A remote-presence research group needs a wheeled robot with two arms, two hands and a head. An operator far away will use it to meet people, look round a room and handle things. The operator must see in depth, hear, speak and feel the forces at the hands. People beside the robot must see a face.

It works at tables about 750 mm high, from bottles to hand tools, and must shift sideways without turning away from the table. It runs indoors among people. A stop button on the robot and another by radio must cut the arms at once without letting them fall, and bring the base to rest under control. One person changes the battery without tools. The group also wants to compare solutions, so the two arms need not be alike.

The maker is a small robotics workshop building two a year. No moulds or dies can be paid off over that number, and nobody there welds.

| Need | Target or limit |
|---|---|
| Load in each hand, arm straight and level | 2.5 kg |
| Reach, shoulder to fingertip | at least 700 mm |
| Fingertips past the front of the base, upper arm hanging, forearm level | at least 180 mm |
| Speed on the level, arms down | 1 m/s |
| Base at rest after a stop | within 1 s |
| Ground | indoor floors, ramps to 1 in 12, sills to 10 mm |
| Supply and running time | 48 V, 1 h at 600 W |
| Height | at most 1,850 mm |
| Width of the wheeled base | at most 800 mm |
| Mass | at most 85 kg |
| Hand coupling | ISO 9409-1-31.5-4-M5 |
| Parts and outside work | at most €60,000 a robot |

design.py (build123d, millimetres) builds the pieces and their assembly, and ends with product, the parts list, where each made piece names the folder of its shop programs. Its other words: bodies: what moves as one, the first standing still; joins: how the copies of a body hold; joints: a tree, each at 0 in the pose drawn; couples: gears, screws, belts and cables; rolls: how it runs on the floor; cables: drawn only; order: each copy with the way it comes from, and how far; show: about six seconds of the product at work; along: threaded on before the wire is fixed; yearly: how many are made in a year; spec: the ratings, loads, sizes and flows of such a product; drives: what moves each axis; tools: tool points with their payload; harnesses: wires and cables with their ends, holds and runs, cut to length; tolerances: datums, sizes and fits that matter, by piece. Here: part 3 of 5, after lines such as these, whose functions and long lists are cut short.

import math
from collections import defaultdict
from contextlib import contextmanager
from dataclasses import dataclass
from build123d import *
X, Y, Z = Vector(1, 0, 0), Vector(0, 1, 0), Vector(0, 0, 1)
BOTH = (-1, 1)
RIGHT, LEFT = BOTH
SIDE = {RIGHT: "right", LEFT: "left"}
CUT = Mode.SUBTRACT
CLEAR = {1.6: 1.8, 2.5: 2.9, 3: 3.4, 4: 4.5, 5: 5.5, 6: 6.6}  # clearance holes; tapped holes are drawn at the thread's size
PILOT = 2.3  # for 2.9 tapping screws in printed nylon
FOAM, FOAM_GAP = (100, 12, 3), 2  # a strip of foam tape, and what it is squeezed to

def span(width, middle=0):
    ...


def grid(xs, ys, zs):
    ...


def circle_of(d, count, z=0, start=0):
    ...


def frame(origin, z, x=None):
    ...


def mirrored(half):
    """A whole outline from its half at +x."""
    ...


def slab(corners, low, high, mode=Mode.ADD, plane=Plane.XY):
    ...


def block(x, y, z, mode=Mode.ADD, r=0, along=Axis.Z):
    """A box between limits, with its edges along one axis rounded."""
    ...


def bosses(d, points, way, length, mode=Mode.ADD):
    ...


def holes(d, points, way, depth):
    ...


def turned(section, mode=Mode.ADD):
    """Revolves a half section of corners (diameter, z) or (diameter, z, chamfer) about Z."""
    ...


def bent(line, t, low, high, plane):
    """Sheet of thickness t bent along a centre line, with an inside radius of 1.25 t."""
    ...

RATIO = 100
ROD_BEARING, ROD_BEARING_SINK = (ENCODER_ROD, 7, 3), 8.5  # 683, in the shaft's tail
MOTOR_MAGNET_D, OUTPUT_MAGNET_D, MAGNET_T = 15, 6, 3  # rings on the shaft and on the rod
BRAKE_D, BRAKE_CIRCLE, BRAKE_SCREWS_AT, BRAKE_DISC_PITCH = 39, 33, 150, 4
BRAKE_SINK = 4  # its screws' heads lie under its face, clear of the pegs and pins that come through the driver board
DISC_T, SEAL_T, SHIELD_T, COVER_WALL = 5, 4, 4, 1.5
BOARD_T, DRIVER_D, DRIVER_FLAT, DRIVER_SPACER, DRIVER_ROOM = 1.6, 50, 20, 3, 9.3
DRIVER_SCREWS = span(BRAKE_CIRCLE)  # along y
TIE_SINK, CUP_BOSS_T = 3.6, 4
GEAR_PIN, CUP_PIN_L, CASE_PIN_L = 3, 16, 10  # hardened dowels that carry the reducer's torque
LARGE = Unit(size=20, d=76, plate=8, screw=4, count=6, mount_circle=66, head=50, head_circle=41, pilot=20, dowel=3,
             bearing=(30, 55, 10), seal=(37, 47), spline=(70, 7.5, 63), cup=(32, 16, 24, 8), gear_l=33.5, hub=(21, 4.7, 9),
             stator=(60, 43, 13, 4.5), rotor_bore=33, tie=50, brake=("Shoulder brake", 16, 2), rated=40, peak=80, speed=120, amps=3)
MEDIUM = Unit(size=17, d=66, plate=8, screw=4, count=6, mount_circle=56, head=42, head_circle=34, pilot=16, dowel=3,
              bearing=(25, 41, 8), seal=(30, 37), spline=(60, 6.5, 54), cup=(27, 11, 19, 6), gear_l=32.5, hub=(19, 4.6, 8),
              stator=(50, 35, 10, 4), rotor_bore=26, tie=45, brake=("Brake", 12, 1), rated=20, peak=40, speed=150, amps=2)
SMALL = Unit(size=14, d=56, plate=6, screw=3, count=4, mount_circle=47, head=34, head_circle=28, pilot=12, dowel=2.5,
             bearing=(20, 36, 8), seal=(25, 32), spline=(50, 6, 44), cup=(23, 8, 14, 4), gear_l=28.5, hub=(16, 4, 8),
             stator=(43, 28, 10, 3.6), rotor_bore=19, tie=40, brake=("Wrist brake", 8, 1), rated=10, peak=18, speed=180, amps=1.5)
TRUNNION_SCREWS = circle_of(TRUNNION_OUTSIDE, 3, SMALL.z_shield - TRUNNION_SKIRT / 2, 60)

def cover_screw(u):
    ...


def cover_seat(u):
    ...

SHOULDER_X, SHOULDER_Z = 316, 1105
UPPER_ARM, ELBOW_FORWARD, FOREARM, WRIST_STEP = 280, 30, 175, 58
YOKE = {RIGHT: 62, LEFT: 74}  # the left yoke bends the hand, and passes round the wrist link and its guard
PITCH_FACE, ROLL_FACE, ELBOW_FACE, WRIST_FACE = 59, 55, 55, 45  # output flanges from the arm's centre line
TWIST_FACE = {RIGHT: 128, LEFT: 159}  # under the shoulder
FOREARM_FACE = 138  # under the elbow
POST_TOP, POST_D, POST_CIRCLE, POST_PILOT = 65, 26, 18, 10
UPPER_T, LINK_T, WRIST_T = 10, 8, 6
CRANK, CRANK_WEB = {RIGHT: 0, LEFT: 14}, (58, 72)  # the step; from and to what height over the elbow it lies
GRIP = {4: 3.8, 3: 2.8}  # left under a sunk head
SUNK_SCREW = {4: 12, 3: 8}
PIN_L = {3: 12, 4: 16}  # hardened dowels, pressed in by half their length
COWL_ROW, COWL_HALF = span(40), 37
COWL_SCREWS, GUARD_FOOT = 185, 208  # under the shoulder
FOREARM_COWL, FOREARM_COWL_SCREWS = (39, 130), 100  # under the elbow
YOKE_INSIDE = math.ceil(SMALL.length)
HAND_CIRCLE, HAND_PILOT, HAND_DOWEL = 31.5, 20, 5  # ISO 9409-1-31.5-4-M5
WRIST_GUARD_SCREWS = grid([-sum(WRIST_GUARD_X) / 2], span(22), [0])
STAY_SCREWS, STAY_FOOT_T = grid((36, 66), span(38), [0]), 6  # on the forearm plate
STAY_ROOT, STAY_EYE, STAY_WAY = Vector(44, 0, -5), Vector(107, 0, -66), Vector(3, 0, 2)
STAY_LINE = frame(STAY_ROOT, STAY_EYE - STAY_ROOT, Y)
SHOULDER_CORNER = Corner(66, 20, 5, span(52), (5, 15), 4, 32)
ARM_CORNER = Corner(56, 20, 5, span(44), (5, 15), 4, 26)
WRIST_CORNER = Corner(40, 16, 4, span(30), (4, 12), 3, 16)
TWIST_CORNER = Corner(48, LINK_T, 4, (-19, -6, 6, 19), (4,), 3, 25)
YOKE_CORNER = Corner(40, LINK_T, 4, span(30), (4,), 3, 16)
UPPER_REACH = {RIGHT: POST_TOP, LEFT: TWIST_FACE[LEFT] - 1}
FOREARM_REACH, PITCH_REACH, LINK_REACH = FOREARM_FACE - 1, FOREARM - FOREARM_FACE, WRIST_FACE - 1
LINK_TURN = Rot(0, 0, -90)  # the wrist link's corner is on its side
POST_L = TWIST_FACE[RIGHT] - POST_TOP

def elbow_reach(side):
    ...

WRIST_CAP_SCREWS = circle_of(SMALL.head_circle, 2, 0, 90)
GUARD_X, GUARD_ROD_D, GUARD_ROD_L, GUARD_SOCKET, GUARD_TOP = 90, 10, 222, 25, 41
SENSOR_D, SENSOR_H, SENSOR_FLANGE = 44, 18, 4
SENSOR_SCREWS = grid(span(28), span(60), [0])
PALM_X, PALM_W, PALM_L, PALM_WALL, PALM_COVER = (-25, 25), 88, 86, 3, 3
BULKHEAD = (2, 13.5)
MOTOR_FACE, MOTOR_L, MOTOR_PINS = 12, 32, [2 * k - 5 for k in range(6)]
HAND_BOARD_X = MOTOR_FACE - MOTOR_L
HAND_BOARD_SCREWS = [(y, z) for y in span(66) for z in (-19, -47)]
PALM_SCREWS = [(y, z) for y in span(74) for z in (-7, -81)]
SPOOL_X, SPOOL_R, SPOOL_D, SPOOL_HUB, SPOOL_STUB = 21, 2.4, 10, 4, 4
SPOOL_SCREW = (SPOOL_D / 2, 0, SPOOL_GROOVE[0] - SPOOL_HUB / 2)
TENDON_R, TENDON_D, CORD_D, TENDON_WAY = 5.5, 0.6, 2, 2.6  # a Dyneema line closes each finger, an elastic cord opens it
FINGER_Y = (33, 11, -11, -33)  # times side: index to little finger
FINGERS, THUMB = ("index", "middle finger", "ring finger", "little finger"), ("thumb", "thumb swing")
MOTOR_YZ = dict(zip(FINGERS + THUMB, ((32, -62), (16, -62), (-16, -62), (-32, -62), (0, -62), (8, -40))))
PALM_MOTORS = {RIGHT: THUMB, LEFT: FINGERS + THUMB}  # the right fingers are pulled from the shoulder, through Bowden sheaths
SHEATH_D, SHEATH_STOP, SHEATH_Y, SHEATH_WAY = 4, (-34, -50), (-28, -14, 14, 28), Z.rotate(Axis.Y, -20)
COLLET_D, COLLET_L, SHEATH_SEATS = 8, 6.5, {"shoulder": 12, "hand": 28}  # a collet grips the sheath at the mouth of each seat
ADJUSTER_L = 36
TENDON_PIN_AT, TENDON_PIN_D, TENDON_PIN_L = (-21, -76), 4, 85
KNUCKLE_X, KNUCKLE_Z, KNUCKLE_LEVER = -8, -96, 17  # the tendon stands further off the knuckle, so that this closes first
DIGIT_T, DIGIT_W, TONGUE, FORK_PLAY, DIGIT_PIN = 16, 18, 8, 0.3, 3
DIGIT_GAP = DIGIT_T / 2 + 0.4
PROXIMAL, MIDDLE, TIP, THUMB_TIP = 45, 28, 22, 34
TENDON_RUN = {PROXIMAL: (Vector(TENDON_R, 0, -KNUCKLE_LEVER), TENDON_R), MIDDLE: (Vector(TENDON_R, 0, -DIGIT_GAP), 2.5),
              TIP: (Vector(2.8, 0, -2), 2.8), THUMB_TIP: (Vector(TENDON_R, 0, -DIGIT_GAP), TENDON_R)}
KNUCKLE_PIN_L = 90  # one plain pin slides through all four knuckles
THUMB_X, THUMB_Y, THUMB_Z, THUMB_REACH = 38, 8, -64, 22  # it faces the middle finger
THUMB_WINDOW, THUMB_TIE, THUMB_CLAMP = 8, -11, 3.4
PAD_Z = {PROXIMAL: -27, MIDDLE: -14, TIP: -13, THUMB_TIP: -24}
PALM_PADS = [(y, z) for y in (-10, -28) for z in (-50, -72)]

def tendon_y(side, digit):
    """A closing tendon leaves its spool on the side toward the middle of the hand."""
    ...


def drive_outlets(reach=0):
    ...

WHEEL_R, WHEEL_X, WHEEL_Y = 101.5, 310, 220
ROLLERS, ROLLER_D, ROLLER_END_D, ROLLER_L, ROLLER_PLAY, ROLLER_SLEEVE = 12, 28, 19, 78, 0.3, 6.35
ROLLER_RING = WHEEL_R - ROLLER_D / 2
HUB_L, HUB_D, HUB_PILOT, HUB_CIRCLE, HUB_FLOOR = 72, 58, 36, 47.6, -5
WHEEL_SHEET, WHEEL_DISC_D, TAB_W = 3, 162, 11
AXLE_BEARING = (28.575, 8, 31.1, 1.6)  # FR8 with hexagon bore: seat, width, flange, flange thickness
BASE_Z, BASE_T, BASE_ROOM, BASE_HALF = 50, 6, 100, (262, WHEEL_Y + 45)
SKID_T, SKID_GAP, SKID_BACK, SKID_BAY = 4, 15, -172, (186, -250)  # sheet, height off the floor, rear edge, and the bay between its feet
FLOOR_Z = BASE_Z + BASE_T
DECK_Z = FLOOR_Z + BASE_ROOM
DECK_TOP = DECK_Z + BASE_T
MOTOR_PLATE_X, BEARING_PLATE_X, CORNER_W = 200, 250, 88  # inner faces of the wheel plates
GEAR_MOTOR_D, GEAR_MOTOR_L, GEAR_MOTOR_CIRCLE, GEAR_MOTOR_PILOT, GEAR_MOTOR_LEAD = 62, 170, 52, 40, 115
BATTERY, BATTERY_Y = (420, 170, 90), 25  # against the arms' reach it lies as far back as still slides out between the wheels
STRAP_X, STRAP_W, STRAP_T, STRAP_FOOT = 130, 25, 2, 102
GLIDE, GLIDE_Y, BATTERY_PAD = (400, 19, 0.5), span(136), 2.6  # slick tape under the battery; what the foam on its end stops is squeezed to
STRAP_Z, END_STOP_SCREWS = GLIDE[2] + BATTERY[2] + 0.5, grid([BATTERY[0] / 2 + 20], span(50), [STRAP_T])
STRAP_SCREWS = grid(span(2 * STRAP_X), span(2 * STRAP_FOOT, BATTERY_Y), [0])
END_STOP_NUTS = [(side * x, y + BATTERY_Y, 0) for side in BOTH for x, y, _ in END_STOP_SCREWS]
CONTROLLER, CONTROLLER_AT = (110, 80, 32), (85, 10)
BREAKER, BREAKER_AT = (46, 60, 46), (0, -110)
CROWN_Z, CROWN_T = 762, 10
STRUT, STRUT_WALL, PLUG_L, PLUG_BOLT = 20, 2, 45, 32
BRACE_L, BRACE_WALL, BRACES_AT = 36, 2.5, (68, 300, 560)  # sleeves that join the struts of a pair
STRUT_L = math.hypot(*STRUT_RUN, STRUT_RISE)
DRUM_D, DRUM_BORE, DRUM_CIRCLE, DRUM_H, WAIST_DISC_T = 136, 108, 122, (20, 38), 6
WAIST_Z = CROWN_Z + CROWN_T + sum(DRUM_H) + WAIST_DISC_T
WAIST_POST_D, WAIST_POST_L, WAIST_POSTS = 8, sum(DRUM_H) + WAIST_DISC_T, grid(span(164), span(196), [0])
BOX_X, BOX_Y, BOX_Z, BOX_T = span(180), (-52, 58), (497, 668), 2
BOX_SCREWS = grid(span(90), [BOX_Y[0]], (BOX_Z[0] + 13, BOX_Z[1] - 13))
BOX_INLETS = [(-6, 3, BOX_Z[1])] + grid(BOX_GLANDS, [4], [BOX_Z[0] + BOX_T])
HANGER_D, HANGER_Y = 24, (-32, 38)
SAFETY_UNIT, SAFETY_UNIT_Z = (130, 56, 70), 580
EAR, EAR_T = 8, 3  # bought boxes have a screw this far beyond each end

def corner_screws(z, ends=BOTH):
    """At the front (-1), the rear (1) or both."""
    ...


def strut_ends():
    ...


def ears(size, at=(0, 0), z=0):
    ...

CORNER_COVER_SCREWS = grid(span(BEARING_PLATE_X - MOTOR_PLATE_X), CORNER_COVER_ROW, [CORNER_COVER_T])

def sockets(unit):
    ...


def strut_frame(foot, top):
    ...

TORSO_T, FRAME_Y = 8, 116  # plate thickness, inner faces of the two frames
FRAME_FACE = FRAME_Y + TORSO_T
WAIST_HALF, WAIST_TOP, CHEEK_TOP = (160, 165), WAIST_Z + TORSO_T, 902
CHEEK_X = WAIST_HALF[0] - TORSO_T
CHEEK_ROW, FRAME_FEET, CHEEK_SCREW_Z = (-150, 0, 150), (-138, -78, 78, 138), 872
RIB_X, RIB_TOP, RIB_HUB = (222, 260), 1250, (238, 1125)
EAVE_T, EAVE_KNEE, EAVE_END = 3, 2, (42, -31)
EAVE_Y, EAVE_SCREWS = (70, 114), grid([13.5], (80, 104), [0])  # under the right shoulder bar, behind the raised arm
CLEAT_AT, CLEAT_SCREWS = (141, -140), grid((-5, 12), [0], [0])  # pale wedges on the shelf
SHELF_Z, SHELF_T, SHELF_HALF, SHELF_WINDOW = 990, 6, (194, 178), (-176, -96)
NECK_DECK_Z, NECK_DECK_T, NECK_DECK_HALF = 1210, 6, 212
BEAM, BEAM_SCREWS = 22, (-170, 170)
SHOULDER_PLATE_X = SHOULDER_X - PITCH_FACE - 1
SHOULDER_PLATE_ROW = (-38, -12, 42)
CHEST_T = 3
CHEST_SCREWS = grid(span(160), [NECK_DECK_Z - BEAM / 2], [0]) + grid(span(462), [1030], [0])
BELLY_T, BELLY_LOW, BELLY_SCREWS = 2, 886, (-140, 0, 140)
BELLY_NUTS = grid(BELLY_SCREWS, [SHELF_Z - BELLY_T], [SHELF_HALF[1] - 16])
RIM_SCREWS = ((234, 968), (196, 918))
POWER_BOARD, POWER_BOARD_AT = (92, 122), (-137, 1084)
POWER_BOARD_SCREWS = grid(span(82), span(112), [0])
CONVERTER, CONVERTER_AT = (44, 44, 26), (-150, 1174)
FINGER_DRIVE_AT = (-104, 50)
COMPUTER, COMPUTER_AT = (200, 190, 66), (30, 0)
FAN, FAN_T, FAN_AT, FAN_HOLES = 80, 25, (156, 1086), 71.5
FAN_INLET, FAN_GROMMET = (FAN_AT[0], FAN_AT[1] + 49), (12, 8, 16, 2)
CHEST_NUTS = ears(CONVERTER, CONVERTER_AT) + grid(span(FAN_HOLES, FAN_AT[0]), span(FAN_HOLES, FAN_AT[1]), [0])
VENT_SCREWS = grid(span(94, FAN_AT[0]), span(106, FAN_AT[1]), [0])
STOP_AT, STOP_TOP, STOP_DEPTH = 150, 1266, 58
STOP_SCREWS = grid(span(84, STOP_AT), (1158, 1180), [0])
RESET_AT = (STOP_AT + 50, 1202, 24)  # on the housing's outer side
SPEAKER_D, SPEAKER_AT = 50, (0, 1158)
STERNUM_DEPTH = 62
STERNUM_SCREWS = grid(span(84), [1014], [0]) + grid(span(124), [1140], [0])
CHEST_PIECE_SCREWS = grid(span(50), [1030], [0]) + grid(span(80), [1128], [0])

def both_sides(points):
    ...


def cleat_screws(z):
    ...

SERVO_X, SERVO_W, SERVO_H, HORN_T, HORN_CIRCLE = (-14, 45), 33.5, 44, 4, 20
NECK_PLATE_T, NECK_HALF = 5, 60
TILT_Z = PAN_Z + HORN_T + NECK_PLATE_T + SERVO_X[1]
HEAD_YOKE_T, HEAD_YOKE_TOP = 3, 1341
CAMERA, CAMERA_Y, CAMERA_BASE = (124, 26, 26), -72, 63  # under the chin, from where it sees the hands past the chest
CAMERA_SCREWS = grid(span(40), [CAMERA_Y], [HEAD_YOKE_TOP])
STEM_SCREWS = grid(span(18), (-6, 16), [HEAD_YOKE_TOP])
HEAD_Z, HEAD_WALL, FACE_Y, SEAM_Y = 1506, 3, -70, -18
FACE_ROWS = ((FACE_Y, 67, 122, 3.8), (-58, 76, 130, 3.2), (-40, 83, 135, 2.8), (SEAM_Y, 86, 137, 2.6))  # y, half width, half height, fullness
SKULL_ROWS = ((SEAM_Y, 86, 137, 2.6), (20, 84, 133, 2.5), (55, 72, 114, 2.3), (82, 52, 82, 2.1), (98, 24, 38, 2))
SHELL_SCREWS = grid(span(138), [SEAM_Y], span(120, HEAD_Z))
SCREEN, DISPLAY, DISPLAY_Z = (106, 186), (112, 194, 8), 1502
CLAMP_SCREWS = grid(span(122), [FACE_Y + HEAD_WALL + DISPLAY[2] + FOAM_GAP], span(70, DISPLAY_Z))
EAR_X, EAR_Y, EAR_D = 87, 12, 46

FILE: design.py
def make_head_yoke():
    x, top, chin = NECK_HALF + HORN_T + HEAD_YOKE_T / 2, HEAD_YOKE_TOP, CAMERA_Y - 12
    with BuildPart() as yoke:
        bent(mirrored([(x, TILT_Z - 18), (x, top - HEAD_YOKE_T / 2)]), HEAD_YOKE_T, -26, -chin, Plane.XZ)
        slab([(chin, top), (chin, top - 20), (-14, TILT_Z - 18, 12), (26, TILT_Z - 18, 12), (26, top)], -80, 80, Mode.INTERSECT, Plane.YZ)
        holes(CLEAR[3], CAMERA_SCREWS + STEM_SCREWS, -Z, HEAD_YOKE_T)
        holes(CLEAR[3], [(NECK_HALF, y, TILT_Z + z) for y, z, _ in circle_of(HORN_CIRCLE, 4, 0, 45)], X, 10)
        holes(10.2, [(-NECK_HALF, 0, TILT_Z)], -X, 10)
    return yoke.part


def make_stereo_camera():
    with BuildPart() as camera:
        block(span(CAMERA[0]), span(CAMERA[1]), (0, CAMERA[2]), r=9, along=Axis.Y)
        lenses = grid(span(CAMERA_BASE), [-CAMERA[1] / 2], [CAMERA[2] / 2])
        bosses(18, lenses, -Y, 2)
        holes(13, lenses, -Y, 2)
        holes(3, grid(span(40), [0], [0]), Z, 7)
        sockets("Stereo camera")
    return camera.part


def head_body(rows, wall=0, mode=Mode.ADD):
    sections = []
    for y, wide, high, full in rows:
        bulge = lambda v: math.copysign(abs(v) ** (2 / full), v) if abs(v) > 1e-9 else 0
        with BuildSketch(Plane.XZ.offset(-y)) as section:
            with BuildLine():
                Spline([((wide - wall) * bulge(c), HEAD_Z + (high - wall) * bulge(s)) for c, s, _ in circle_of(2, 24, 0, -90)], periodic=True)
            make_face()
        sections.append(section.sketch)
    loft(sections, mode=mode)


def make_face_shell():
    with BuildPart() as shell:
        head_body(FACE_ROWS)
        head_body([(FACE_Y + HEAD_WALL, 69, 124, 3.7), *FACE_ROWS[1:-1], (SEAM_Y + 1, *FACE_ROWS[-1][1:])], HEAD_WALL, CUT)
        for x, y, z in SHELL_SCREWS:
            block((x * 0.92, x * 1.14), (y - 10, y), span(10, z))
        bosses(8, CLAMP_SCREWS, -Y, DISPLAY[2] + FOAM_GAP + 1)
        block(span(SCREEN[0] + 0.6), span(2 * HEAD_WALL + 1, FACE_Y), span(SCREEN[1] + 0.6, DISPLAY_Z), CUT)
        holes(4, SHELL_SCREWS, -Y, 8)
        holes(PILOT, CLAMP_SCREWS, -Y, 8.5)
    return shell.part


def make_skull_shell():
    with BuildPart() as shell:
        head_body(SKULL_ROWS)
        block(span(70), (SEAM_Y + 3, 26), (HEAD_YOKE_TOP, 1400), r=14)
        bosses(EAR_D, [(-EAR_X, EAR_Y, HEAD_Z)], X, 2 * EAR_X)
        head_body([(SEAM_Y - 1, *SKULL_ROWS[0][1:]), *SKULL_ROWS[1:3], (80, 52, 82, 2.1), (95, 25, 39, 2)], HEAD_WALL, CUT)
        for x, y, z in SHELL_SCREWS:
            block((x * 0.92, x * 1.16), (y, y + 6), span(10, z))
        holes(3.6, SHELL_SCREWS, Y, 6)  # ISO 273 coarse, for the scatter between two printed shells
        holes(7, [(x, y + 6, z) for x, y, z in SHELL_SCREWS], Y, 100)
        holes(4, STEM_SCREWS, Z, 8)
        holes(12, [(-EAR_X, EAR_Y, HEAD_Z)], X, 2 * EAR_X)
        holes(CLEAR[3], grid([-EAR_X], [EAR_Y], span(28, HEAD_Z)), X, 2 * EAR_X)
        holes(8, grid([3 - EAR_X], [EAR_Y], span(28, HEAD_Z)), X, 2 * EAR_X - 6)
        holes(20, [(0, 44, 1360)], Z, 50)  # display cable
    return shell.part


def make_ear():
    with BuildPart() as ear:
        turned([(10, 0), (EAR_D, 0), (EAR_D - 4, 12, 2), (22, 12), (18, 9), (3, 9), (3, 6), (10, 6)])
        holes(PILOT, grid(span(28), [0], [0]), Z, 8)
    return ear.part


def make_display():
    """The glass stands up from z = 0 into the face's window; the controller lies behind."""
    with BuildPart() as display:
        block(span(DISPLAY[0]), span(DISPLAY[1]), (-DISPLAY[2], 0), r=6)
        block(span(SCREEN[0]), span(SCREEN[1]), (0, HEAD_WALL))
        for y in (span(40), span(30, -60)):
            block(span(70), y, (-14, -DISPLAY[2]))
        sockets("Display")
    return display.part


def make_display_clamp():
    with BuildPart() as clamp:
        block(span(132), span(12), (0, 2), r=3)
        holes(CLEAR[3], grid(span(122), [0], [0]), Z, 2)
    return clamp.part


# ---------------------------------------------------------------- where each copy stands, on which body, and in what order

PLACES, BODIES = defaultdict(list), defaultdict(list, chassis=[])
WHERE, BODY_OF, STEPS_OF = {}, {}, {}
ORDER, JOINS, JOINTS, COUPLES, DRIVES, TENDONS, ADJUSTERS, TOOLS, TYRES = ([] for _ in range(9))
BENCHES = [ORDER]
HERE = Location()
UNITS = {}  # the electric parts that the harnesses end on


def put(piece, places, body="chassis", way=None, travel=20):
    """Adds copies as one step; they come from `way`, given in the first copy's own coordinates."""
    several = isinstance(places, list)
    names = []
    for place in places if several else [places]:
        PLACES[piece].append(place)
        names.append(copy := f"{piece}-{len(PLACES[piece])}")
        WHERE[copy], BODY_OF[copy], STEPS_OF[copy] = place, body, BENCHES[-1]
    BODIES[body] += names
    if way is None and BENCHES[-1]:  # a further part of the unit that was put last
        BENCHES[-1][-1]["put"] += names
    elif BENCHES[-1]:
        BENCHES[-1].append({"put": list(names), "from": heading(WHERE[names[0]], way), "travel": travel})
    else:
        BENCHES[-1].append({"put": list(names)})
    return names if several else names[0]


@contextmanager
def bench(name, place, way, travel, *further):
    """What is put inside is built aside, and then comes in as one; `further` moves lead on outward."""
    BENCHES.append([])
    yield
    ORDER.append({"group": name, "steps": BENCHES.pop()})
    moves = [[move.length * v for v in heading(place, move)] for move in (way * travel, *further)]
    BENCHES[-1].append({"put": ["@" + name]} | ({"path": moves} if further else {"from": heading(place, way), "travel": travel}))


def spot(place, point=(0, 0, 0)):
    return [round(v, 4) for v in (place * Pos(point)).position]


def heading(place, way):
    return [round(v, 6) for v in ((place * Pos(way)).position - place.position).normalized()]


def screws(size, place, points, into, body="chassis", kind="Screw"):
    # Screws in metal threads go in with medium threadlocker, which no join names
    return put(f"{kind} {size}", [place * frame(p, -into) for p in points], body, Z, float(size.split("x")[1]) + 4)


def tapping(place, points, into, body="chassis"):
    return screws("2.9x9.5", place, points, into, body, "Tapping screw")


def inserts(place, points, into, body, host):
    for insert in put("Insert M3", [place * frame(p, -into) for p in points], body, Z, 8):
        JOINS.append([insert, host, "press"])  # knurled, and melted in with an iron


def clinch_nuts(d, place, points, out, host):
    for nut in put(f"Clinch nut M{d}", [place * frame(p, out) for p in points], way=Z, travel=5):
        JOINS.append([nut, host, "press"])


def stick(piece, places, host, way):
    """Self-adhesive pads and tape."""
    JOINS.extend([copy, host, "glue"] for copy in put(piece, places, BODY_OF[host], way, 4))


def dowels(d, length, place, points, into, body, host):
    """Driven in until their ends stand at the points."""
    for pin in put(f"Hardened dowel {d}x{length}", [place * frame(p, into) for p in points], body, -Z, length + 2):
        JOINS.append([pin, host, "press"])


def corner_fixings(corner, plate, t, reach, foot, shift=0):
    """Dowels and screws a plate of thickness t onto the foot of the next."""
    body, length = BODY_OF[foot], PIN_L[corner.pin]
    dowels(corner.pin, length, plate, level(corner.pins(reach, shift), t - length / 2), Z, body, foot)
    screws(f"M{corner.screw}x{20 if t > LINK_T else 16}", plate, corner.screws(reach, shift), Z, body)


def last(piece):
    return f"{piece}-{len(PLACES[piece])}"


def level(points, z):
    return [(x, y, z) for x, y, _ in points]


def hinge(name, on, moves, place, at, axis, limits=None, pose=0):
    """Lists a hinge whose limits count from the straight pose, and gives the frame beyond it as drawn."""
    joint = {"name": name, "type": "hinge", "on": on, "moves": moves, "at": spot(place, at), "axis": heading(place, axis)}
    JOINTS.append(joint | ({"range": [v - pose for v in limits]} if limits else {}))
    return place * Pos(at) * Location((0, 0, 0), tuple(axis), pose) * Pos(-Vector(at))


def fit_joint_unit(joint, u, place, face, back, sockets_to, flange_to, case, output, cover=None, travel=14):
    """Builds one arm joint on the bench and pushes it, nose first, into its plate."""
    at, out, n, rotor = place * frame(face, back, sockets_to), place * frame(face, back, flange_to), u.size, f"{joint} rotor"
    clocked = at * Rot(0, 0, u.half_step)
    metal = cover == "Trunnion cover"
    with bench(f"{joint} unit", at, Z, travel):
        nose = put(f"Nose {n}", at, case)
        dowels(GEAR_PIN, CASE_PIN_L, at, u.case_pins(u.z_sleeve + CASE_PIN_L / 2), -Z, case, nose)
        put(f"Output bearing {n} outer", at * Pos(0, 0, u.z_bearing), case, Z)
        put(f"Output bearing {n} inner", at * Pos(0, 0, u.z_bearing), output)
        flange = put(f"Output flange {n}", out, output, -Z, 30)
        put(f"Clamp disc {n}", out, output, Z)
        sleeve = put(f"Gear sleeve {n}", at, case, Z)
        dowels(GEAR_PIN, CASE_PIN_L, at, u.case_pins(u.z_spline + CASE_PIN_L / 2), -Z, case, sleeve)
        seal = put(f"Lip seal {n}", at * Pos(0, 0, u.z_disc + 0.4), case, Z, 35)
        cup = put(f"Flexspline {n}", out, output, Z, 35)
        dowels(GEAR_PIN, CUP_PIN_L, out, u.cup_pins(u.z_cup + CUP_BOSS_T), -Z, output, flange)
        screws("M3x16", out, u.cup_screws(u.z_cup + CUP_BOSS_T), -Z, output)
        rod = put(f"Encoder rod {n}", at, output, Z)
        put(f"Circular spline {n}", at, case, Z)
        with bench(f"{joint} motor", at, Z, 70):  # goes on whole, its shaft turned by hand so that the wave generator winds into the cup
            housing = put(f"Motor housing {n}", at, case)
            stator = put(f"Stator {n}", at, case, Z, 30)
            with bench(f"{joint} shaft", at, Z, 50):  # the bearings are pressed on by their inner rings
                shaft = put(f"Rotor shaft {n}", clocked, rotor)
                magnets = put(f"Rotor {n}", at, rotor, Z, 45)
                races = []
                for z, way in ((u.z_front, -Z), (u.z_rear, Z)):
                    races.append(put("Rotor bearing outer", at * Pos(0, 0, z), case, way, 25))
                    JOINS.append([put("Rotor bearing inner", at * Pos(0, 0, z), rotor), shaft, "press"])
            shield = put(f"End shield {n}", at, case, Z, 30)
            screws("M2.5x10", at, u.shield_screws(u.z_brake), -Z, case)
            with bench(f"{joint} wave generator", at, -Z, 20):  # up to the shaft's shoulder
                cam = put(f"Wave generator {n}", clocked, rotor)
                put("Set screw M3x4", clocked * frame((u.hub_flat + 4, 0, u.z_set), X), rotor, Z, 8)
            put("Set screw M3x4", clocked * frame((u.d / 2 - 0.3, 0, u.z_set), X), case, Z, 8)  # plugs the hole once the first is tight
        screws(f"M3x{u.tie}", at, u.ties(u.z_nose + TIE_SINK), Z, case)
        brake = put(f"{u.brake[0]} body", at * Pos(0, 0, u.z_brake), case, Z)
        put(f"{u.brake[0]} disc", clocked * Pos(0, 0, u.z_brake), rotor)
        screws(f"M2.5x{u.brake[1] - BRAKE_SINK + SHIELD_T}", at, circle_of(BRAKE_CIRCLE, 2, u.z_spacer - BRAKE_SINK, BRAKE_SCREWS_AT), -Z, case)
        tail = at * Pos(0, 0, u.z_tail - ROD_BEARING_SINK)
        steady = put("Rod bearing outer", tail, rotor, Z, 12)
        JOINS.append([put("Rod bearing inner", tail, output), rod, "press"])
        magnet = put("Output encoder magnet", at * Pos(0, 0, u.rod[1] - MAGNET_T), output, Z)
        ring_magnet = put("Motor encoder magnet", at * Pos(0, 0, u.z_tail - MAGNET_T), rotor, Z)
        put("Driver spacer", [at * Pos(0, y, u.z_spacer) for y in DRIVER_SCREWS], case, Z)
        board = put("Joint driver", at * Pos(0, 0, u.z_board), case, Z)
        if metal:
            screws("M2.5x16", at, grid([0], DRIVER_SCREWS, [u.z_board + BOARD_T]), -Z, case)
        tongues = cover = put(cover or f"Joint cover {n}", at, case, Z, 40)
        if metal:
            for x, y, z in TRUNNION_SCREWS:
                screws("M3x5", at, [(x, y, z)], Vector(-x, -y), case)
            tongues = put("Tie saddle", at, case, X, 10)
            JOINS.append([tongues, cover, "glue"])
        else:
            screws(f"M2.5x{cover_screw(u)}", at, grid([0], DRIVER_SCREWS, [cover_seat(u)]), -Z, case)
        dowel = put(f"Dowel {u.dowel}x10", out * Pos(u.dowels(-5)[0]), output, -Z)
    JOINS.extend([[seal, sleeve, "press"], [dowel, flange, "press"], [rod, flange, "glue"], [stator, housing, "glue"], [races[0], housing, "glue"],
                  [races[1], shield, "glue"], [magnets, shaft, "glue"], [steady, shaft, "glue"], [ring_magnet, shaft, "glue"], [magnet, rod, "glue"]])
    screws(f"M{u.screw}x{SUNK_SCREW[u.screw]}", at, u.mounts(u.z_nose - GRIP[u.screw]), Z, case)
    driven = next(j for j in JOINTS if j["name"] == joint)
    JOINTS.append({"name": rotor, "type": "hinge", "on": case, "moves": rotor, "at": spot(at, (0, 0, u.z_stack)), "axis": driven["axis"]})
    COUPLES.append({"follows": rotor, "drive": joint, "ratio": -RATIO if driven["on"] == case else RATIO, "between": [cam, cup], "unit": True})
    DRIVES.append({"joint": joint, "by": [stator, magnets], "rated": u.rated, "peak": u.peak, "speed": u.speed, "brake": True})
    UNITS[joint] = {"unit": u, "at": at, "board": board, "stator": stator, "brake": brake, "tongues": tongues}


def nose_plate(piece, place, face, back, reach_to, body, way=-Z):
    at = place * frame(face, back, reach_to) * Pos(0, 0, 1)
    put(piece, at, body, way)
    return at


def flange_screws(u, at, t, body):
    screws(f"M{u.screw}x{SUNK_SCREW[u.screw]}", at, u.bolts(t - GRIP[u.screw]), Z, body)


def flange_plate(piece, u, t, place, face, back, reach_to, body, screwed=True):
    at = place * frame(face, back, reach_to) * Pos(0, 0, -t)
    put(piece, at, body, -Z)
    if screwed:
        flange_screws(u, at, t, body)
    return at


def passing(body, place, at, way=-Z):
    """A point on a tendon's or sheath's way."""
    return [body, spot(place, at), heading(place, way)]


def off_spool(side, digit, case, way=0):
    y, z = MOTOR_YZ[digit]
    return passing(f"{SIDE[side]} {digit} spool", case, (SPOOL_X, side * y + way * SPOOL_R if way else tendon_y(side, digit), z))


# 54 N in a tendon, 104 N at the peak, less the return cord and friction (most in the right fingers' sheaths): N m, peak N m, degrees a second.
# At switch-on each motor winds up its tendon's slack until the current rises.
DIGIT_DRIVE = {LEFT: (0.6, 1.2, 45), RIGHT: (0.42, 0.95, 45), "thumb": (0.6, 1.2, 50), "thumb swing": (0.36, 0.7, 125)}


def fit_finger_motors(side, digits, case, body):
    """Gear motors, spools and board in a palm or in the shoulder's case; gives the board."""
    motors = []
    for digit in digits:
        (y, z), name = MOTOR_YZ[digit], f"{SIDE[side]} {digit}"
        at, spool = case * frame((MOTOR_FACE, side * y, z), X, Z), f"{name} spool"
        motor, shaft = put("Finger motor", at, body, -Z, 50), put("Finger motor shaft", at, spool)
        screws("M1.6x3", at, grid(span(9), [0], [BULKHEAD[1] - MOTOR_FACE]), -Z, body)
        with bench(spool, at, Z, 20):
            put("Spool", at, spool)
            put("Set screw M2.5x4", at * frame(SPOOL_SCREW, X), spool, Z, 6)
        hinge(spool, body, spool, at, (0, 0, 0), Z)
        rated, peak, speed = DIGIT_DRIVE[digit if digit in THUMB else side]
        DRIVES.append({"joint": name, "by": [motor, shaft], "rated": rated, "peak": peak, "speed": speed})
        motors.append(motor)
    board = put(f"Hand board {SIDE[side]}", case * frame((HAND_BOARD_X, 0, 0), -X, -Y), body, Z)
    JOINS.extend([motor, board, "solder"] for motor in motors)
    tapping(case, [(HAND_BOARD_X - BOARD_T, y, z) for y, z in HAND_BOARD_SCREWS], X, body)
    return board


def fit_digit(name, host, place, segments, pose, pull, pin_way, above, knuckle_pin=True):
    """Pins a finger together and strings it. `place` is its knuckle, which the tendon nears at `above`; segments are (piece, length, share of the knuckle's angle)."""
    cord, on, stroke = [], BODY_OF[host], 0
    for k, (piece, length, share) in enumerate(segments):
        body, joint = f"{name} {k + 1}", name if k == 0 else f"{name} joint {k + 1}"
        beyond = hinge(joint, on, body, place, (0, 0, 0), -Y, (0, 90 * share), pose * share)
        segment = put(piece, beyond, body, -X)
        if k or knuckle_pin:
            JOINS.append([put("Finger pin", place * frame((0, -DIGIT_W / 2, 0), Y), on, Z * pin_way, 19), host, "press"])
        stick("Grip pad", [beyond * frame((DIGIT_T / 2, 0, PAD_Z[length]), -X)], segment, -Z)
        below, leaves = TENDON_RUN[length]
        across = lambda angle: below.rotate(Axis.Y, -angle * share) - above
        stroke += across(0).length - across(90).length
        pull += [passing(on, place, above + 2 * Z), passing(on, place, above, across(pose)),
                 [body, spot(beyond, below), heading(place, across(pose))], passing(body, beyond, below - 2 * Z)]
        cord += [passing(b, at, (-TENDON_R, 0, z)) for b, at, z in ((on, place, DIGIT_GAP), (on, place, 1), (body, beyond, -1), (body, beyond, -DIGIT_GAP))]
        if k:
            COUPLES.append({"follows": joint, "drive": name, "ratio": share, "cable": True})
        place, on, host, above = beyond * Pos(0, 0, -length), body, segment, Vector(leaves, 0, DIGIT_GAP)
    COUPLES.append({"follows": f"{name} spool", "drive": name, "ratio": round(math.degrees(stroke / SPOOL_R) / 90, 1), "cable": True})
    # Both lines are knotted round the web between their holes in the tip, and the tendon has a PTFE liner where it bends
    for line, x, d, finish in ((pull, leaves, TENDON_D, "grey Dyneema line"), (cord, -TENDON_R, CORD_D, "grey elastic cord")):
        TENDONS.append({"d": d, "finish": finish, "through": line + [passing(on, place, (x, 0, 3))]})


SWING_R = DIGIT_W / 2 + 0.4
HAND_POSE = {RIGHT: {"fingers": (6, 8, 8, 10), "thumb": 10, "swing": 20}, LEFT: {"fingers": (22, 22, 24, 26), "thumb": 70, "swing": 50}}
FINGER_DRIVE = frame((*FINGER_DRIVE_AT, NECK_DECK_Z + NECK_DECK_T - PALM_X[0]), X, Z)
SHEATH_BOWS = ((1335, 590, 1060), (1312, 548, 1020), (1268, 586, 1000), (1256, 556, 980))  # each loop: its top, how far out it stands, height of its adjuster

def lay_sheath(k, hand):
    """The loop from the shoulder, through its adjuster and the forearm's stay, to the back of the right hand; gives its tendon's way up to the knuckle."""
    (top, out, height), y = SHEATH_BOWS[k], SHEATH_Y[k]
    stop, depth = Vector(SHEATH_STOP[0], y, SHEATH_STOP[1]), FINGER_DRIVE_AT[1] - tendon_y(RIGHT, FINGERS[k])
    ADJUSTERS.append(adjuster := Pos(-out, depth / 3, height))
    eye = WHERE["Sheath stay-1"] * frame(STAY_EYE, STAY_WAY, Y)
    way = [*(passing("chassis", FINGER_DRIVE, drive_outlets(reach)[k]) for reach in (0.5, 30)),
           passing("chassis", HERE, (-375, depth - 10, top), -X), *(passing("right upper arm", adjuster, (0, 0, -z)) for z in span(ADJUSTER_L + 10)),
           passing("right upper arm", HERE, (68 - out, y / 2 - 10, 815), (0.55, -0.06, -1)),
           *(passing("right forearm", eye, grid(span(6), span(6), [z])[k], Z) for z in span(16)), passing("right wrist", HERE, (-390, y - 28, 635), (0.85, 0, -1)),
           *(passing("right hand", hand, stop + SHEATH_WAY * reach, -SHEATH_WAY) for reach in (70, 0.5))]
    TENDONS.append({"d": SHEATH_D, "finish": "black Bowden sheath", "through": way})
    return [off_spool(RIGHT, FINGERS[k], FINGER_DRIVE), *way, passing("right hand", hand, (PALM_X[0] - 1.5, y, -67), (1, 0, -2.5)),
            passing("right hand", hand, (TENDON_PIN_AT[0], y, TENDON_PIN_AT[1] - TENDON_PIN_D / 2 - TENDON_D), (4, 0, -1)),
            passing("right hand", hand, (KNUCKLE_X + KNUCKLE_LEVER - 2, RIGHT * FINGER_Y[k], PALM_WALL - PALM_L + 0.8), (4, 0, -1))]


def collets(place, mouths, out, host):
    JOINS.extend([collet, host, "press"] for collet in put("Sheath collet", [place * frame(p, out) for p in mouths], BODY_OF[host], Z, 10))


def fit_hand(side, hand, body):
    name, pose = SIDE[side], HAND_POSE[side]
    palm = put(f"Palm {name}", hand, body)
    inserts(hand, SENSOR_SCREWS, -Z, body, palm)
    if side == RIGHT:
        JOINS.append([put("Tendon pin", hand * frame((TENDON_PIN_AT[0], 0, TENDON_PIN_AT[1]), Y), body, Z, PALM_W), palm, "glue"])
    UNITS[f"{name} hand"] = fit_finger_motors(side, PALM_MOTORS[side], hand, body)
    segments = (("Proximal segment", PROXIMAL, 1), ("Middle segment", MIDDLE, 1), ("Fingertip", TIP, 1))
    outlet = Vector(KNUCKLE_LEVER, 0, -PALM_L - KNUCKLE_Z)
    for k, (finger, y, angle) in enumerate(zip(FINGERS, FINGER_Y, pose["fingers"])):
        pull = lay_sheath(k, hand) if side == RIGHT else [off_spool(side, finger, hand)]
        with bench(f"{name} {finger}", hand, -X.rotate(Axis.Y, -angle), 20):
            fit_digit(f"{name} {finger}", palm, hand * Pos(KNUCKLE_X, side * y, KNUCKLE_Z), segments, angle, pull, -side, outlet, knuckle_pin=False)
    knuckles = hand * frame((KNUCKLE_X, 0, KNUCKLE_Z), Y)
    pin = put("Knuckle pin", knuckles, body, Z, KNUCKLE_PIN_L)
    for way in (Z, -Z):
        JOINS.append([put("Push-on washer", knuckles * frame(way * (FINGER_Y[0] + DIGIT_W / 2), way), body, Z, 6), pin, "press"])
    plate = put(f"Palm plate {name}", hand, body, X)
    tapping(hand, [(PALM_X[1] + PALM_COVER, y, z) for y, z in PALM_SCREWS], -X, body)
    stick("Grip pad", [hand * frame((PALM_X[1] + PALM_COVER, side * y, z), -X) for y, z in PALM_PADS], plate, -Z)
    back = put(f"Hand back {name}", hand, body, -X)
    tapping(hand, [(PALM_X[0] - PALM_COVER, y, z) for y, z in PALM_SCREWS], X, body)
    if side == RIGHT:
        mouths = [Vector(SHEATH_STOP[0], y, SHEATH_STOP[1]) + SHEATH_WAY * SHEATH_SEATS["hand"] for y in SHEATH_Y]
        collets(hand, mouths, SHEATH_WAY, back)

    swing, carrier, root, face = f"{name} thumb swing", f"{name} thumb base", (THUMB_X, side * THUMB_Y, THUMB_Z), PALM_X[1] + PALM_COVER
    at = hinge(swing, body, carrier, hand, root, Z * side, (0, 90), pose["swing"]) * frame(root, -X, -Z)
    base = put("Thumb base", at, carrier, -Z)
    JOINS.append([put("Thumb pin", hand * Pos(root) * Pos(0, 0, -14), body, -Z, 30), plate, "press"])
    COUPLES.append({"follows": f"{swing} spool", "drive": swing, "ratio": round(SWING_R / SPOOL_R, 1), "cable": True})
    for way in BOTH:
        y = root[1] + way * (THUMB_WINDOW / 2 - 1)
        window = [passing(body, hand, (PALM_X[1] - 0.7, y, z)) for z in (-54, THUMB_Z + 3)] + [passing(body, hand, (face, y, THUMB_Z), X)]
        wrap = [passing(body, hand * Pos(root) * Rot(0, 0, -way * angle), (-SWING_R, 0, 0), Y * way) for angle in ((35,) if way == side else (35, 85))]
        knot = passing(carrier, at, (0, -way * SWING_R, THUMB_TIE))
        flank = [passing(carrier, at, (0, -way * SWING_R, 0))] * (way != side)
        TENDONS.append({"d": TENDON_D, "finish": "grey Dyneema line", "through": [off_spool(side, "thumb swing", hand, way), *window, *wrap, *flank, knot]})
    segments = (("Proximal segment", PROXIMAL, 1), ("Thumb tip", THUMB_TIP, 0.9))
    tapping(at, [(THUMB_CLAMP, side * DIGIT_W / 2, THUMB_TIE)], Y * -side, carrier)
    pull = [off_spool(side, "thumb", hand), *(passing(body, hand, (x, root[1], THUMB_Z - KNUCKLE_LEVER), X) for x in (PALM_X[1] - 1, face + 1))]
    pull.append(passing(carrier, at, (KNUCKLE_LEVER, 0, 1 - DIGIT_W / 2)))
    fit_digit(f"{name} thumb", base, at * Pos(0, 0, -THUMB_REACH), segments, pose["thumb"], pull, side, Vector(KNUCKLE_LEVER, 0, DIGIT_GAP))

    sensor = UNITS[f"{name} force sensor"] = put("Force sensor", hand, body, Z)
    screws("M3x10", hand, level(SENSOR_SCREWS, SENSOR_FLANGE), -Z, body)
    TOOLS.append({"on": palm, "at": spot(hand, (45, 0, KNUCKLE_Z - 21)), "payload_kg": 2.5})  # the middle of a gripped 66 mm can
    return sensor


ARM_RANGE = {"shoulder pitch": (-45, 150), "shoulder roll": (-10, 110), "arm twist": (-90, 90), "elbow": (0, 130),
             "forearm twist": (-90, 90), "wrist pitch": (-60, 60), "wrist yaw": (-35, 35)}
# Both palms face the body, and the wrists stand a quarter turn apart: the right hand bends on its pitch axis, the left as far on its yaw axis
# The left arm rolls in no further than 5 degrees outward, so that no finger is trapped against the torso
RANGE_OF = {RIGHT: ARM_RANGE, LEFT: ARM_RANGE | {"shoulder roll": (5, 110), "wrist yaw": ARM_RANGE["wrist pitch"]}}
YOKE_LEGS = {RIGHT: ("Yoke leg", "Yoke idler leg"), LEFT: ("Long yoke leg", "Long yoke idler leg")}
ARM_POSE = {RIGHT: {"wrist pitch": 9}, LEFT: {"shoulder roll": 5, "wrist yaw": -15}}


def arm_axis(side, joint, on, moves, place, at, way):
    return hinge(f"{SIDE[side]} {joint}", on, moves, place, at, way, RANGE_OF[side][joint], ARM_POSE[side].get(joint, 0))


def fit_shoulder(side):
    """Gives the frames before and after its two axes, and that of the plate which the arm hangs on."""
    name = SIDE[side]
    shoulder, upper = f"{name} shoulder", f"{name} upper arm"
    r0, face, back = Pos(side * SHOULDER_X, 0, SHOULDER_Z), (-side * PITCH_FACE, 0, 0), X * -side
    r1 = arm_axis(side, "shoulder pitch", "chassis", shoulder, r0, face, -X)
    fit_joint_unit(f"{name} shoulder pitch", LARGE, r0, face, back, Z, -Y, "chassis", shoulder)
    flange_plate("Shoulder flange plate", LARGE, SHOULDER_CORNER.foot, r1, face, back, -Y, shoulder)
    face = (0, -ROLL_FACE, 0)
    plate = nose_plate("Roll mount", r1, face, Y, back, shoulder)
    corner_fixings(SHOULDER_CORNER, plate, LINK_T, PITCH_FACE, last("Shoulder flange plate"))
    r2 = arm_axis(side, "shoulder roll", shoulder, upper, r1, face, Y * -side)
    fit_joint_unit(f"{name} shoulder roll", LARGE, r1, face, Y, Z, heading(r1.inverse() * r2, -Z), shoulder, upper)
    return r0, r1, r2, flange_plate(f"Upper arm plate {name}", LARGE, UPPER_T, r2, face, Y, -Z, upper)


def fit_arm(side, r0, r1, r2, upper_plate):
    name = SIDE[side]
    upper, elbow, forearm, wrist, knuckle, hand = (f"{name} {b}" for b in ("upper arm", "elbow frame", "forearm", "wrist", "wrist link", "hand"))

    # Upper arm: on the right the twist unit hangs from a post, flange up; on the left it stands in its plate, flange down
    twist_face, face = (0, 0, -TWIST_FACE[side]), (-ELBOW_FACE, -ELBOW_FORWARD, -UPPER_ARM)
    r3 = arm_axis(side, "arm twist", upper, elbow, r2, twist_face, Z * side)
    with bench(f"{name} arm", r2, X * side, 140):
        if side == RIGHT:
            nose_plate("Twist mount right", r3, twist_face, -Z, -X, elbow)
        else:
            nose_plate("Twist mount left", r2, twist_face, Z, -Y, upper)
            fit_joint_unit(f"{name} arm twist", MEDIUM, r2, twist_face, Z, Y, -X, upper, elbow)
            flange_plate("Twist flange plate", MEDIUM, ARM_CORNER.foot, r3, twist_face, Z, -X, elbow)
        plate = nose_plate(f"Elbow mount {name}", r3, face, X, Z, elbow)
        foot = last("Twist mount right" if side == RIGHT else "Twist flange plate")
        corner_fixings(ARM_CORNER, plate * Pos(0, 0, CRANK[side]), LINK_T, elbow_reach(side), foot, -ELBOW_FORWARD)
        put(f"Upper arm cowl {name}", r3, elbow, X, 100)
        screws("2.9x16", r3, grid([1 - ELBOW_FACE + CRANK[side]], COWL_ROW, [-COWL_SCREWS]), X, elbow, "Tapping screw")
        if side == RIGHT:
            fit_joint_unit(f"{name} arm twist", MEDIUM, r3, twist_face, -Z, Y, Y, elbow, upper, travel=MEDIUM.length + 5)
            post = r2 * frame(twist_face, Z, Y)
            put("Arm post", post, upper, Z)
            screws("M4x16", post, MEDIUM.bolts(LINK_T), -Z, upper)
            dowels(4, PIN_L[4], post, circle_of(POST_CIRCLE, 2, POST_L + PIN_L[4] / 2), -Z, upper, last("Arm post"))
            plate = r2 * frame((0, 0, ARM_CORNER.foot - POST_TOP), -Z, -Y)
            put("Post plate", plate, upper, -Z)
            screws("M4x30", plate, circle_of(POST_CIRCLE, 4, 0, 45), Z, upper)
            at = r3 * Pos(-GUARD_X, 0, -GUARD_FOOT)
            foot = put("Guard foot", at, elbow, -X)
            screws("M5x20", at, grid([GUARD_X - ELBOW_FACE - 11], [0], span(20)), X, elbow)
            at *= Pos(0, 0, GUARD_TOP - GUARD_SOCKET)
            rod = put("Guard rod", at, elbow, Z, 25)
            JOINS.extend([[rod, foot, "glue"], [put("Guard head", at * Pos(0, 0, GUARD_ROD_L - GUARD_SOCKET), elbow, Z, 25), rod, "glue"]])
        r4 = arm_axis(side, "elbow", elbow, forearm, r3, face, -X) * Pos(0, -ELBOW_FORWARD, -UPPER_ARM)
        fit_joint_unit(f"{name} elbow", MEDIUM, r3, face, X, Y, -Z, elbow, forearm)

        # Forearm; the right wrist is fitted a quarter turn round
        face, quarter = (0, 0, -FOREARM_FACE), Rot(0, 0, -90 * (side == RIGHT))
        r5 = arm_axis(side, "forearm twist", forearm, wrist, r4, face, Z * side) * Pos(0, 0, -FOREARM) * quarter
        with bench(f"{name} forearm", r4, -X, 100):
            nose_plate("Forearm twist mount", r4, face, Z, -X, forearm)
            plate = flange_plate("Forearm plate", MEDIUM, LINK_T, r4, (-ELBOW_FACE, 0, 0), X, -Z, forearm, screwed=False)
            corner_fixings(WRIST_CORNER, plate, LINK_T, FOREARM_REACH, last("Forearm twist mount"))
            put("Forearm cowl", r4, forearm, X, 100)
            screws("2.9x16", plate, grid([FOREARM_COWL_SCREWS], COWL_ROW, [0]), Z, forearm, "Tapping screw")
            fit_joint_unit(f"{name} forearm twist", SMALL, r4, face, Z, X, heading(quarter, -X), forearm, wrist, travel=FOREARM)
        flange_screws(MEDIUM, plate, LINK_T, forearm)
        if side == RIGHT:
            with bench("sheath stay", plate, -Z, 20):
                foot, rod = put("Sheath stay", plate, forearm), put("Stay rod", plate * STAY_LINE, forearm, Z, 30)
                JOINS.extend([[rod, foot, "glue"], [put("Stay eye", plate, forearm, STAY_EYE - STAY_ROOT), rod, "glue"]])
            screws("M3x12", plate, level(STAY_SCREWS, -STAY_FOOT_T), Z, forearm)

        # Wrist
        flange_plate("Wrist flange plate", SMALL, TWIST_CORNER.foot, r5, (0, 0, PITCH_REACH), Z, -X, wrist)
        face = (-WRIST_FACE, 0, 0)
        plate = nose_plate("Wrist pitch mount", r5, face, X, Z, wrist)
        corner_fixings(TWIST_CORNER, plate, WRIST_T, PITCH_REACH, last("Wrist flange plate"))
        r6 = arm_axis(side, "wrist pitch", wrist, knuckle, r5, face, X)
        fit_joint_unit(f"{name} wrist pitch", SMALL, r5, face, X, Y + Z, heading(r5.inverse() * r6, -Z), wrist, knuckle, f"Wrist cover {name}")
        plate = flange_plate("Wrist link", SMALL, WRIST_T, r6, face, X, -Z, knuckle)
        face = (0, -WRIST_FACE, -WRIST_STEP)
        mount = nose_plate(f"Wrist yaw mount {name}", r6, face, Y, -X, knuckle)
        corner_fixings(WRIST_CORNER, plate * LINK_TURN, WRIST_T, LINK_REACH, last(f"Wrist yaw mount {name}"), WRIST_STEP)
        if side == LEFT:
            put("Wrist cap", plate * Rot(180, 0, 0), knuckle, Z)
            screws("M3x12", plate, level(WRIST_CAP_SCREWS, -7), Z, knuckle)
            put("Wrist guard", mount * Pos(0, 0, WRIST_T), knuckle, Z)
            screws("2.9x13", mount, level(WRIST_GUARD_SCREWS, WRIST_T - GRIP[3]), Z, knuckle, "Tapping screw")
        r7 = arm_axis(side, "wrist yaw", knuckle, hand, r6, face, Y)
        fit_joint_unit(f"{name} wrist yaw", SMALL, r6, face, Y, X, heading(r6.inverse() * r7, -Z), knuckle, hand, "Trunnion cover")
        leg = flange_plate(YOKE_LEGS[side][0], SMALL, WRIST_T, r7, face, Y, -Z, hand)

        # Hand
        flange = r7 * frame((0, 0, LINK_T - WRIST_STEP - YOKE[side]), -Z, Y)
        with bench(f"{name} hand", r7, -Z, 30):
            sensor = fit_hand(side, r7 * Pos(0, 0, -WRIST_STEP - YOKE[side] - SENSOR_H) * Rot(0, 0, 135 + 45 * side), hand)
            JOINS.append([put("Dowel 5x10", flange * Pos(HAND_CIRCLE / 2, 0, LINK_T - 5), hand, -Z), sensor, "press"])
            put("Hand flange", flange, hand, -Z)
            screws("M4x16", flange, circle_of(HAND_CIRCLE, 4, 0, 45), Z, hand)
        idler = r7 * frame((0, YOKE_INSIDE - WRIST_FACE + WRIST_T, -WRIST_STEP), -Y, -Z)
        with bench(f"{name} idler leg", idler, -Z, 20):
            far_leg = put(YOKE_LEGS[side][1], idler, hand)
            JOINS.append([put("Trunnion bearing outer", idler, hand, Z, 10), far_leg, "press"])
            JOINS.append([put("Trunnion bearing inner", idler, knuckle), last("Trunnion cover"), "glue"])
        for at in (leg, idler):
            corner_fixings(YOKE_CORNER, at, WRIST_T, YOKE[side], last("Hand flange"))
    corner_fixings(ARM_CORNER, upper_plate, UPPER_T, UPPER_REACH[side], last("Post plate" if side == RIGHT else "Twist mount left"))
    UNITS[f"{name} arm"] = (r0, r1, r2, r3, r4, r5, r6, r7)


CORNERS = {(sx, sy): f"{'front' if sy < 0 else 'rear'} {SIDE[sx]} wheel" for sy in BOTH for sx in BOTH}


def fit_box(piece, place, size, screw="M4x8"):
    name = put(piece, place, way=Z)
    screws(screw, place, ears(size, z=EAR_T), -Z)
    return name


def fit_base():
    base = put("Base plate", Pos(0, 0, BASE_Z))
    clinch_nuts(5, Pos(0, 0, BASE_Z), END_STOP_NUTS, -Z, base)
    stick("Glide strip", [Pos(0, BATTERY_Y + y, FLOOR_Z) for y in GLIDE_Y], base, Z)
    for (sx, sy), wheel in CORNERS.items():
        axle = frame((0, sy * WHEEL_Y, WHEEL_R), X * sx, Y * sx)
        at = axle * Pos(0, 0, MOTOR_PLATE_X)
        with bench(f"{wheel} drive", HERE, Z, 30):
            put("Motor plate", at * Pos(0, 0, LINK_T) * Rot(0, 180, 0))
            motor, shaft = put("Wheel motor", at, way=-Z, travel=110), put("Wheel motor shaft", at, wheel)
            screws("M5x16", at, circle_of(GEAR_MOTOR_CIRCLE, 4, LINK_T, 45), -Z)
            plate = put("Bearing plate", axle * Pos(0, 0, BEARING_PLATE_X), way=Z, travel=60)
            at = axle * Pos(0, 0, BEARING_PLATE_X + LINK_T + AXLE_BEARING[3] - AXLE_BEARING[1])
            JOINS.append([put("Axle bearing outer", at, way=Z, travel=60), plate, "press"])
            put("Axle bearing inner", at, wheel)
            at = frame((sx * (MOTOR_PLATE_X + BEARING_PLATE_X + LINK_T) / 2, sy * (WHEEL_Y + CORNER_W / 2), FLOOR_Z + BASE_ROOM / 2), Y * sy, X * -sy)
            put("Corner cover", at, way=Z)
            screws("M4x8", at, CORNER_COVER_SCREWS, -Z)
        hinge(wheel, "chassis", wheel, HERE, (sx * BEARING_PLATE_X, sy * WHEEL_Y, WHEEL_R), X)
        DRIVES.append({"joint": wheel, "by": [motor, shaft], "rated": 8, "peak": 25, "speed": 570, "brake": True})  # as the controller limits it
        UNITS[wheel] = motor
    screws("M5x16", HERE, corner_screws(BASE_Z, [1]), Z)
    put("Skid", Pos(0, 0, BASE_Z), way=-Z)
    screws("M5x20", HERE, corner_screws(BASE_Z - SKID_T, [-1]), Z)
    put("Battery", Pos(0, BATTERY_Y, FLOOR_Z + GLIDE[2]), way=Z, travel=110)
    for side, turn in zip(BOTH, (180, 0)):
        at = Pos(0, BATTERY_Y, FLOOR_Z) * Rot(0, 0, turn)
        put("Battery strap", at * Pos(STRAP_X, 0, 0), way=Z, travel=110)
        with bench(f"{SIDE[side]} battery stop", at, X, 60):
            stick("Foam strip", [at * frame((BATTERY[0] / 2 + BATTERY_PAD, 0, 24), -X, Y)], put("Battery stop", at), Z)
        screws("M5x10", at, END_STOP_SCREWS, -Z, kind="Thumb screw")
    screws("M5x8", HERE, level(STRAP_SCREWS, FLOOR_Z + STRAP_T), -Z)


def fit_wheels():
    for (sx, sy), wheel in CORNERS.items():
        at, hand = frame((sx * WHEEL_X, sy * WHEEL_Y, WHEEL_R), X * sx, Y * sx), -sx * sy
        put("Wheel spacer", at * Pos(0, 0, -WHEEL_X), wheel, Z, 50)
        rollers = []
        with bench(wheel, at, Z, 50):
            put("Wheel hub", at, wheel)
            for face in (at, at * Rot(180, 0, 0)):
                put(f"Wheel plate {SIDE[hand]}", face, wheel, Z)
                screws("M4x12", face, circle_of(HUB_CIRCLE, 6, HUB_L / 2 + WHEEL_SHEET), -Z, wheel)
            for k in range(ROLLERS):
                axle, body = at * Rot(0, 0, 360 * k / ROLLERS) * frame((ROLLER_RING, 0, 0), (0, hand, 1), X), f"{wheel} roller {k + 1}"
                rollers.append(put("Roller", axle, body, X, 30))
                put("Roller sleeve", axle, wheel)
                screws("M4x90", axle, [(0, 0, ROLLER_L / 2 + WHEEL_SHEET)], -Z, wheel)
                put("Lock nut M4", axle * frame((0, 0, -ROLLER_L / 2 - WHEEL_SHEET), -Z, X), wheel, Z, 8)
                hinge(body, wheel, body, axle, (0, 0, 0), Z)
        put("Axle washer", at * Pos(0, 0, HUB_FLOOR), wheel, Z, 50)
        screws("M6x16", at, [(0, 0, HUB_FLOOR + 1.6)], -Z, wheel)
        TYRES.append([wheel, *rollers])


def fit_tower():
    with bench("tower", HERE, Z, 40):
        put("Deck", Pos(0, 0, DECK_Z))
        ends = strut_ends()
        for k, pair in enumerate(zip(ends[::2], ends[1::2])):
            frames, hand = [strut_frame(*strut) for strut in pair], -math.copysign(1, pair[0][0].X * pair[0][0].Y)
            with bench(f"strut pair {k + 1}", HERE, Z, 10):
                brace = lambda z: frames[0] * Pos(0, 0, z) * Rot(180 * (hand > 0), 0, 0)
                low, middle, high = BRACES_AT
                braces = [put("Strut brace", brace(middle))]
                struts = [put("Strut", at, way=Z, travel=middle + BRACE_L) for at in frames]
                braces += [put("Strut brace", brace(z), way=Z * way * hand, travel=100) for z, way in ((low, 1), (high, -1))]
                JOINS.extend([sleeve, strut, "glue"] for sleeve in braces for strut in struts)
                for end in [end for at in frames for end in (at, at * Pos(0, 0, STRUT_L) * Rot(0, 180, 0))]:
                    put("Strut plug", end, way=-Z, travel=50)
                    screws("M5x20", end, [(0, -hand * STRUT / 2, PLUG_BOLT)], Y * hand)
        screws("M6x16", HERE, [(foot.X, foot.Y, DECK_Z) for foot, _ in strut_ends()], Z, kind="Countersunk screw")
        put("Crown", Pos(0, 0, CROWN_Z), way=Z)
        screws("M6x20", HERE, [top + Z * CROWN_T for _, top in strut_ends()], -Z)
    screws("M5x16", HERE, corner_screws(DECK_TOP), -Z)
    fit_box("Breaker", Pos(*BREAKER_AT, DECK_TOP), BREAKER)
    for side in BOTH:
        fit_box("Wheel controller", Pos(side * CONTROLLER_AT[0], CONTROLLER_AT[1], DECK_TOP), CONTROLLER)
    with bench("power box", HERE, -X, 260):
        box = put("Box body", HERE)
        clinch_nuts(3, Pos(0, BOX_T, 0), BOX_SCREWS, Y, box)
        clinch_nuts(4, HERE, ears(SAFETY_UNIT, (0, BOX_Y[1]), SAFETY_UNIT_Z), Y, box)
        put("Box grommet", [Pos(p) for p in BOX_INLETS], way=Z, travel=10)
        put("Box hanger", [Pos(0, y, BOX_Z[1]) for y in HANGER_Y], way=Z)
        screws("M6x12", HERE, grid([0], HANGER_Y, [BOX_Z[1] - BOX_T]), Z)
        fit_box("Safety unit", frame((0, BOX_Y[1] - BOX_T, SAFETY_UNIT_Z), -Y, X), SAFETY_UNIT)
    screws("M6x20", HERE, grid([0], HANGER_Y, [CROWN_Z + CROWN_T]), -Z)
    z = CROWN_Z + CROWN_T
    for piece, height in (("Lower waist drum", DRUM_H[0]), ("Waist disc", WAIST_DISC_T), ("Upper waist drum", DRUM_H[1])):
        put(piece, Pos(0, 0, z), way=Z)
        z += height
    put("Waist post", [Pos(p) for p in level(WAIST_POSTS, CROWN_Z + CROWN_T)], way=Z)
    screws("M4x16", HERE, level(WAIST_POSTS, CROWN_Z), Z)


def front(y):
    return frame((0, -y, 0), -Y, X)


CHEST = front(FRAME_FACE + CHEST_T)
FRONT_AND_BACK = (HERE, Rot(0, 0, 180))


def fit_torso():
    with bench("torso frame", HERE, Z, 30):
        put("Waist plate", Pos(0, 0, WAIST_Z))
        put("Torso frame", [turn * front(FRAME_Y) for turn in FRONT_AND_BACK], way=Y)
        screws("M5x16", HERE, grid(FRAME_FEET, span(FRAME_Y + FRAME_FACE), [WAIST_Z]), Z)
        for side in BOTH:
            cheek = frame((side * CHEEK_X, 0, 0), X * side, Y * side)
            put("Waist cheek", cheek, way=Z)
            screws("M5x16", cheek, grid(span(FRAME_Y + FRAME_FACE), [CHEEK_SCREW_Z], [TORSO_T]), -Z)
            put("Shoulder plate", frame((side * SHOULDER_PLATE_X, 0, SHOULDER_Z), X * -side, Y * -side), way=-Z)
        screws("M4x16", HERE, grid(span(CHEEK_X + WAIST_HALF[0]), CHEEK_ROW, [WAIST_Z]), Z)
        for turn in FRONT_AND_BACK:
            face = turn * front(FRAME_FACE)
            screws("M5x16", face, both_sides([(SHOULDER_PLATE_X - LINK_T / 2, SHOULDER_Z + z) for z in SHOULDER_PLATE_ROW]), -Z)
            put("Rib hub", [face * Pos(p) for p in both_sides([RIB_HUB])], way=Z)
            screws("M6x12", face, level(both_sides([RIB_HUB]), 4), -Z)
            for side in BOTH:
                put(f"Belly rim {SIDE[side]}", face, way=Z)
            screws("2.9x16", face, level(both_sides(RIM_SCREWS), -TORSO_T), Z, kind="Tapping screw")
    screws("M6x80", HERE, circle_of(DRUM_CIRCLE, 6, WAIST_TOP), -Z)
    screws("M4x16", HERE, level(WAIST_POSTS, WAIST_TOP), -Z)
    top = SHELF_Z + SHELF_T
    with bench("computer shelf", HERE, -Y, 320):
        put("Shelf", Pos(0, 0, SHELF_Z))
        fit_box("Computer", Pos(*COMPUTER_AT, top), COMPUTER)
        put("Shelf cleat", [Pos(side * CLEAT_AT[0], CLEAT_AT[1], top) * Rot(0, 0, 90 - 90 * side) for side in BOTH], way=Z)
        screws("2.9x13", HERE, cleat_screws(SHELF_Z), Z, kind="Tapping screw")
    screws("M4x16", HERE, grid(BEAM_SCREWS, span(FRAME_Y + FRAME_FACE), [top]), -Z)
    for name, turn in zip(("belly panel", "back panel"), FRONT_AND_BACK):
        with bench(name, turn, -Y, 20):
            clinch_nuts(4, turn * front(0), BELLY_NUTS, -Y, put("Belly panel", turn * front(0)))
    screws("M4x10", HERE, grid(BELLY_SCREWS, span(2 * SHELF_HALF[1] - 32), [top]), -Z)


def fit_chest():
    with bench("chest", HERE, -Y, 6, Z * 25, -Y * 40):  # lowered in behind the shelf's cleats
        clinch_nuts(4, front(FRAME_FACE), CHEST_NUTS, -Z, put("Chest plate", front(FRAME_FACE)))
        put("Fan grommet", CHEST * Pos(FAN_INLET), way=Z, travel=10)
        board = CHEST * Pos(POWER_BOARD_AT)
        put("Board spacer", [board * Pos(p) for p in POWER_BOARD_SCREWS], way=Z)
        put("Power board", board * Pos(0, 0, 6), way=Z)
        screws("M3x12", board, level(POWER_BOARD_SCREWS, 6 + BOARD_T), -Z)
        fit_box("Converter", CHEST * Pos(CONVERTER_AT), CONVERTER)
        put("Fan", CHEST * Pos(FAN_AT), way=Z)
        screws("M4x30", CHEST * Pos(FAN_AT), grid(span(FAN_HOLES), span(FAN_HOLES), [FAN_T]), -Z)
        put("Vent cover", CHEST, way=Z, travel=40)
        put("Speaker", CHEST * Pos(SPEAKER_AT), way=Z)
        screws("M3x8", CHEST * Pos(SPEAKER_AT), grid(span(SPEAKER_D + 10), [0], [EAR_T]), -Z)
        with bench("sternum", CHEST, Z, 30):
            put("Sternum", CHEST)
            put("Chest piece", CHEST * Pos(0, 0, STERNUM_DEPTH), way=Z)
            tapping(CHEST, level(CHEST_PIECE_SCREWS, STERNUM_DEPTH - 2.5), Z)
        with bench("stop station", CHEST, Z, 20):
            put("Stop housing", CHEST)
            at = CHEST * frame((STOP_AT, STOP_TOP, STOP_DEPTH / 2), Y, X)
            put("Stop button", at, way=Z, travel=45)
            put("Stop button nut", at * Pos(0, 0, -9), way=-Z, travel=40)
            at = CHEST * frame(RESET_AT, X, Z)
            put("Reset button", at, way=Z, travel=22)
            put("Reset button nut", at * Pos(0, 0, -6), way=-Z, travel=18)
        tapping(CHEST, level(VENT_SCREWS + STOP_SCREWS + STERNUM_SCREWS, -CHEST_T), Z)
    screws("M4x12", CHEST, CHEST_SCREWS, -Z)
    for side in BOTH:
        at = Pos(side * sum(RIB_X) / 2, 0, RIB_TOP)
        put("Shoulder bar", at, way=Z)
        screws("M4x16", at, grid([0], span(FRAME_Y + FRAME_FACE), [BASE_T]), -Z)
    at = Pos(RIGHT * sum(RIB_X) / 2, 0, RIB_TOP - EAVE_T)
    put("Shoulder eave", at, way=-Z)
    screws("M4x8", at, EAVE_SCREWS, Z)
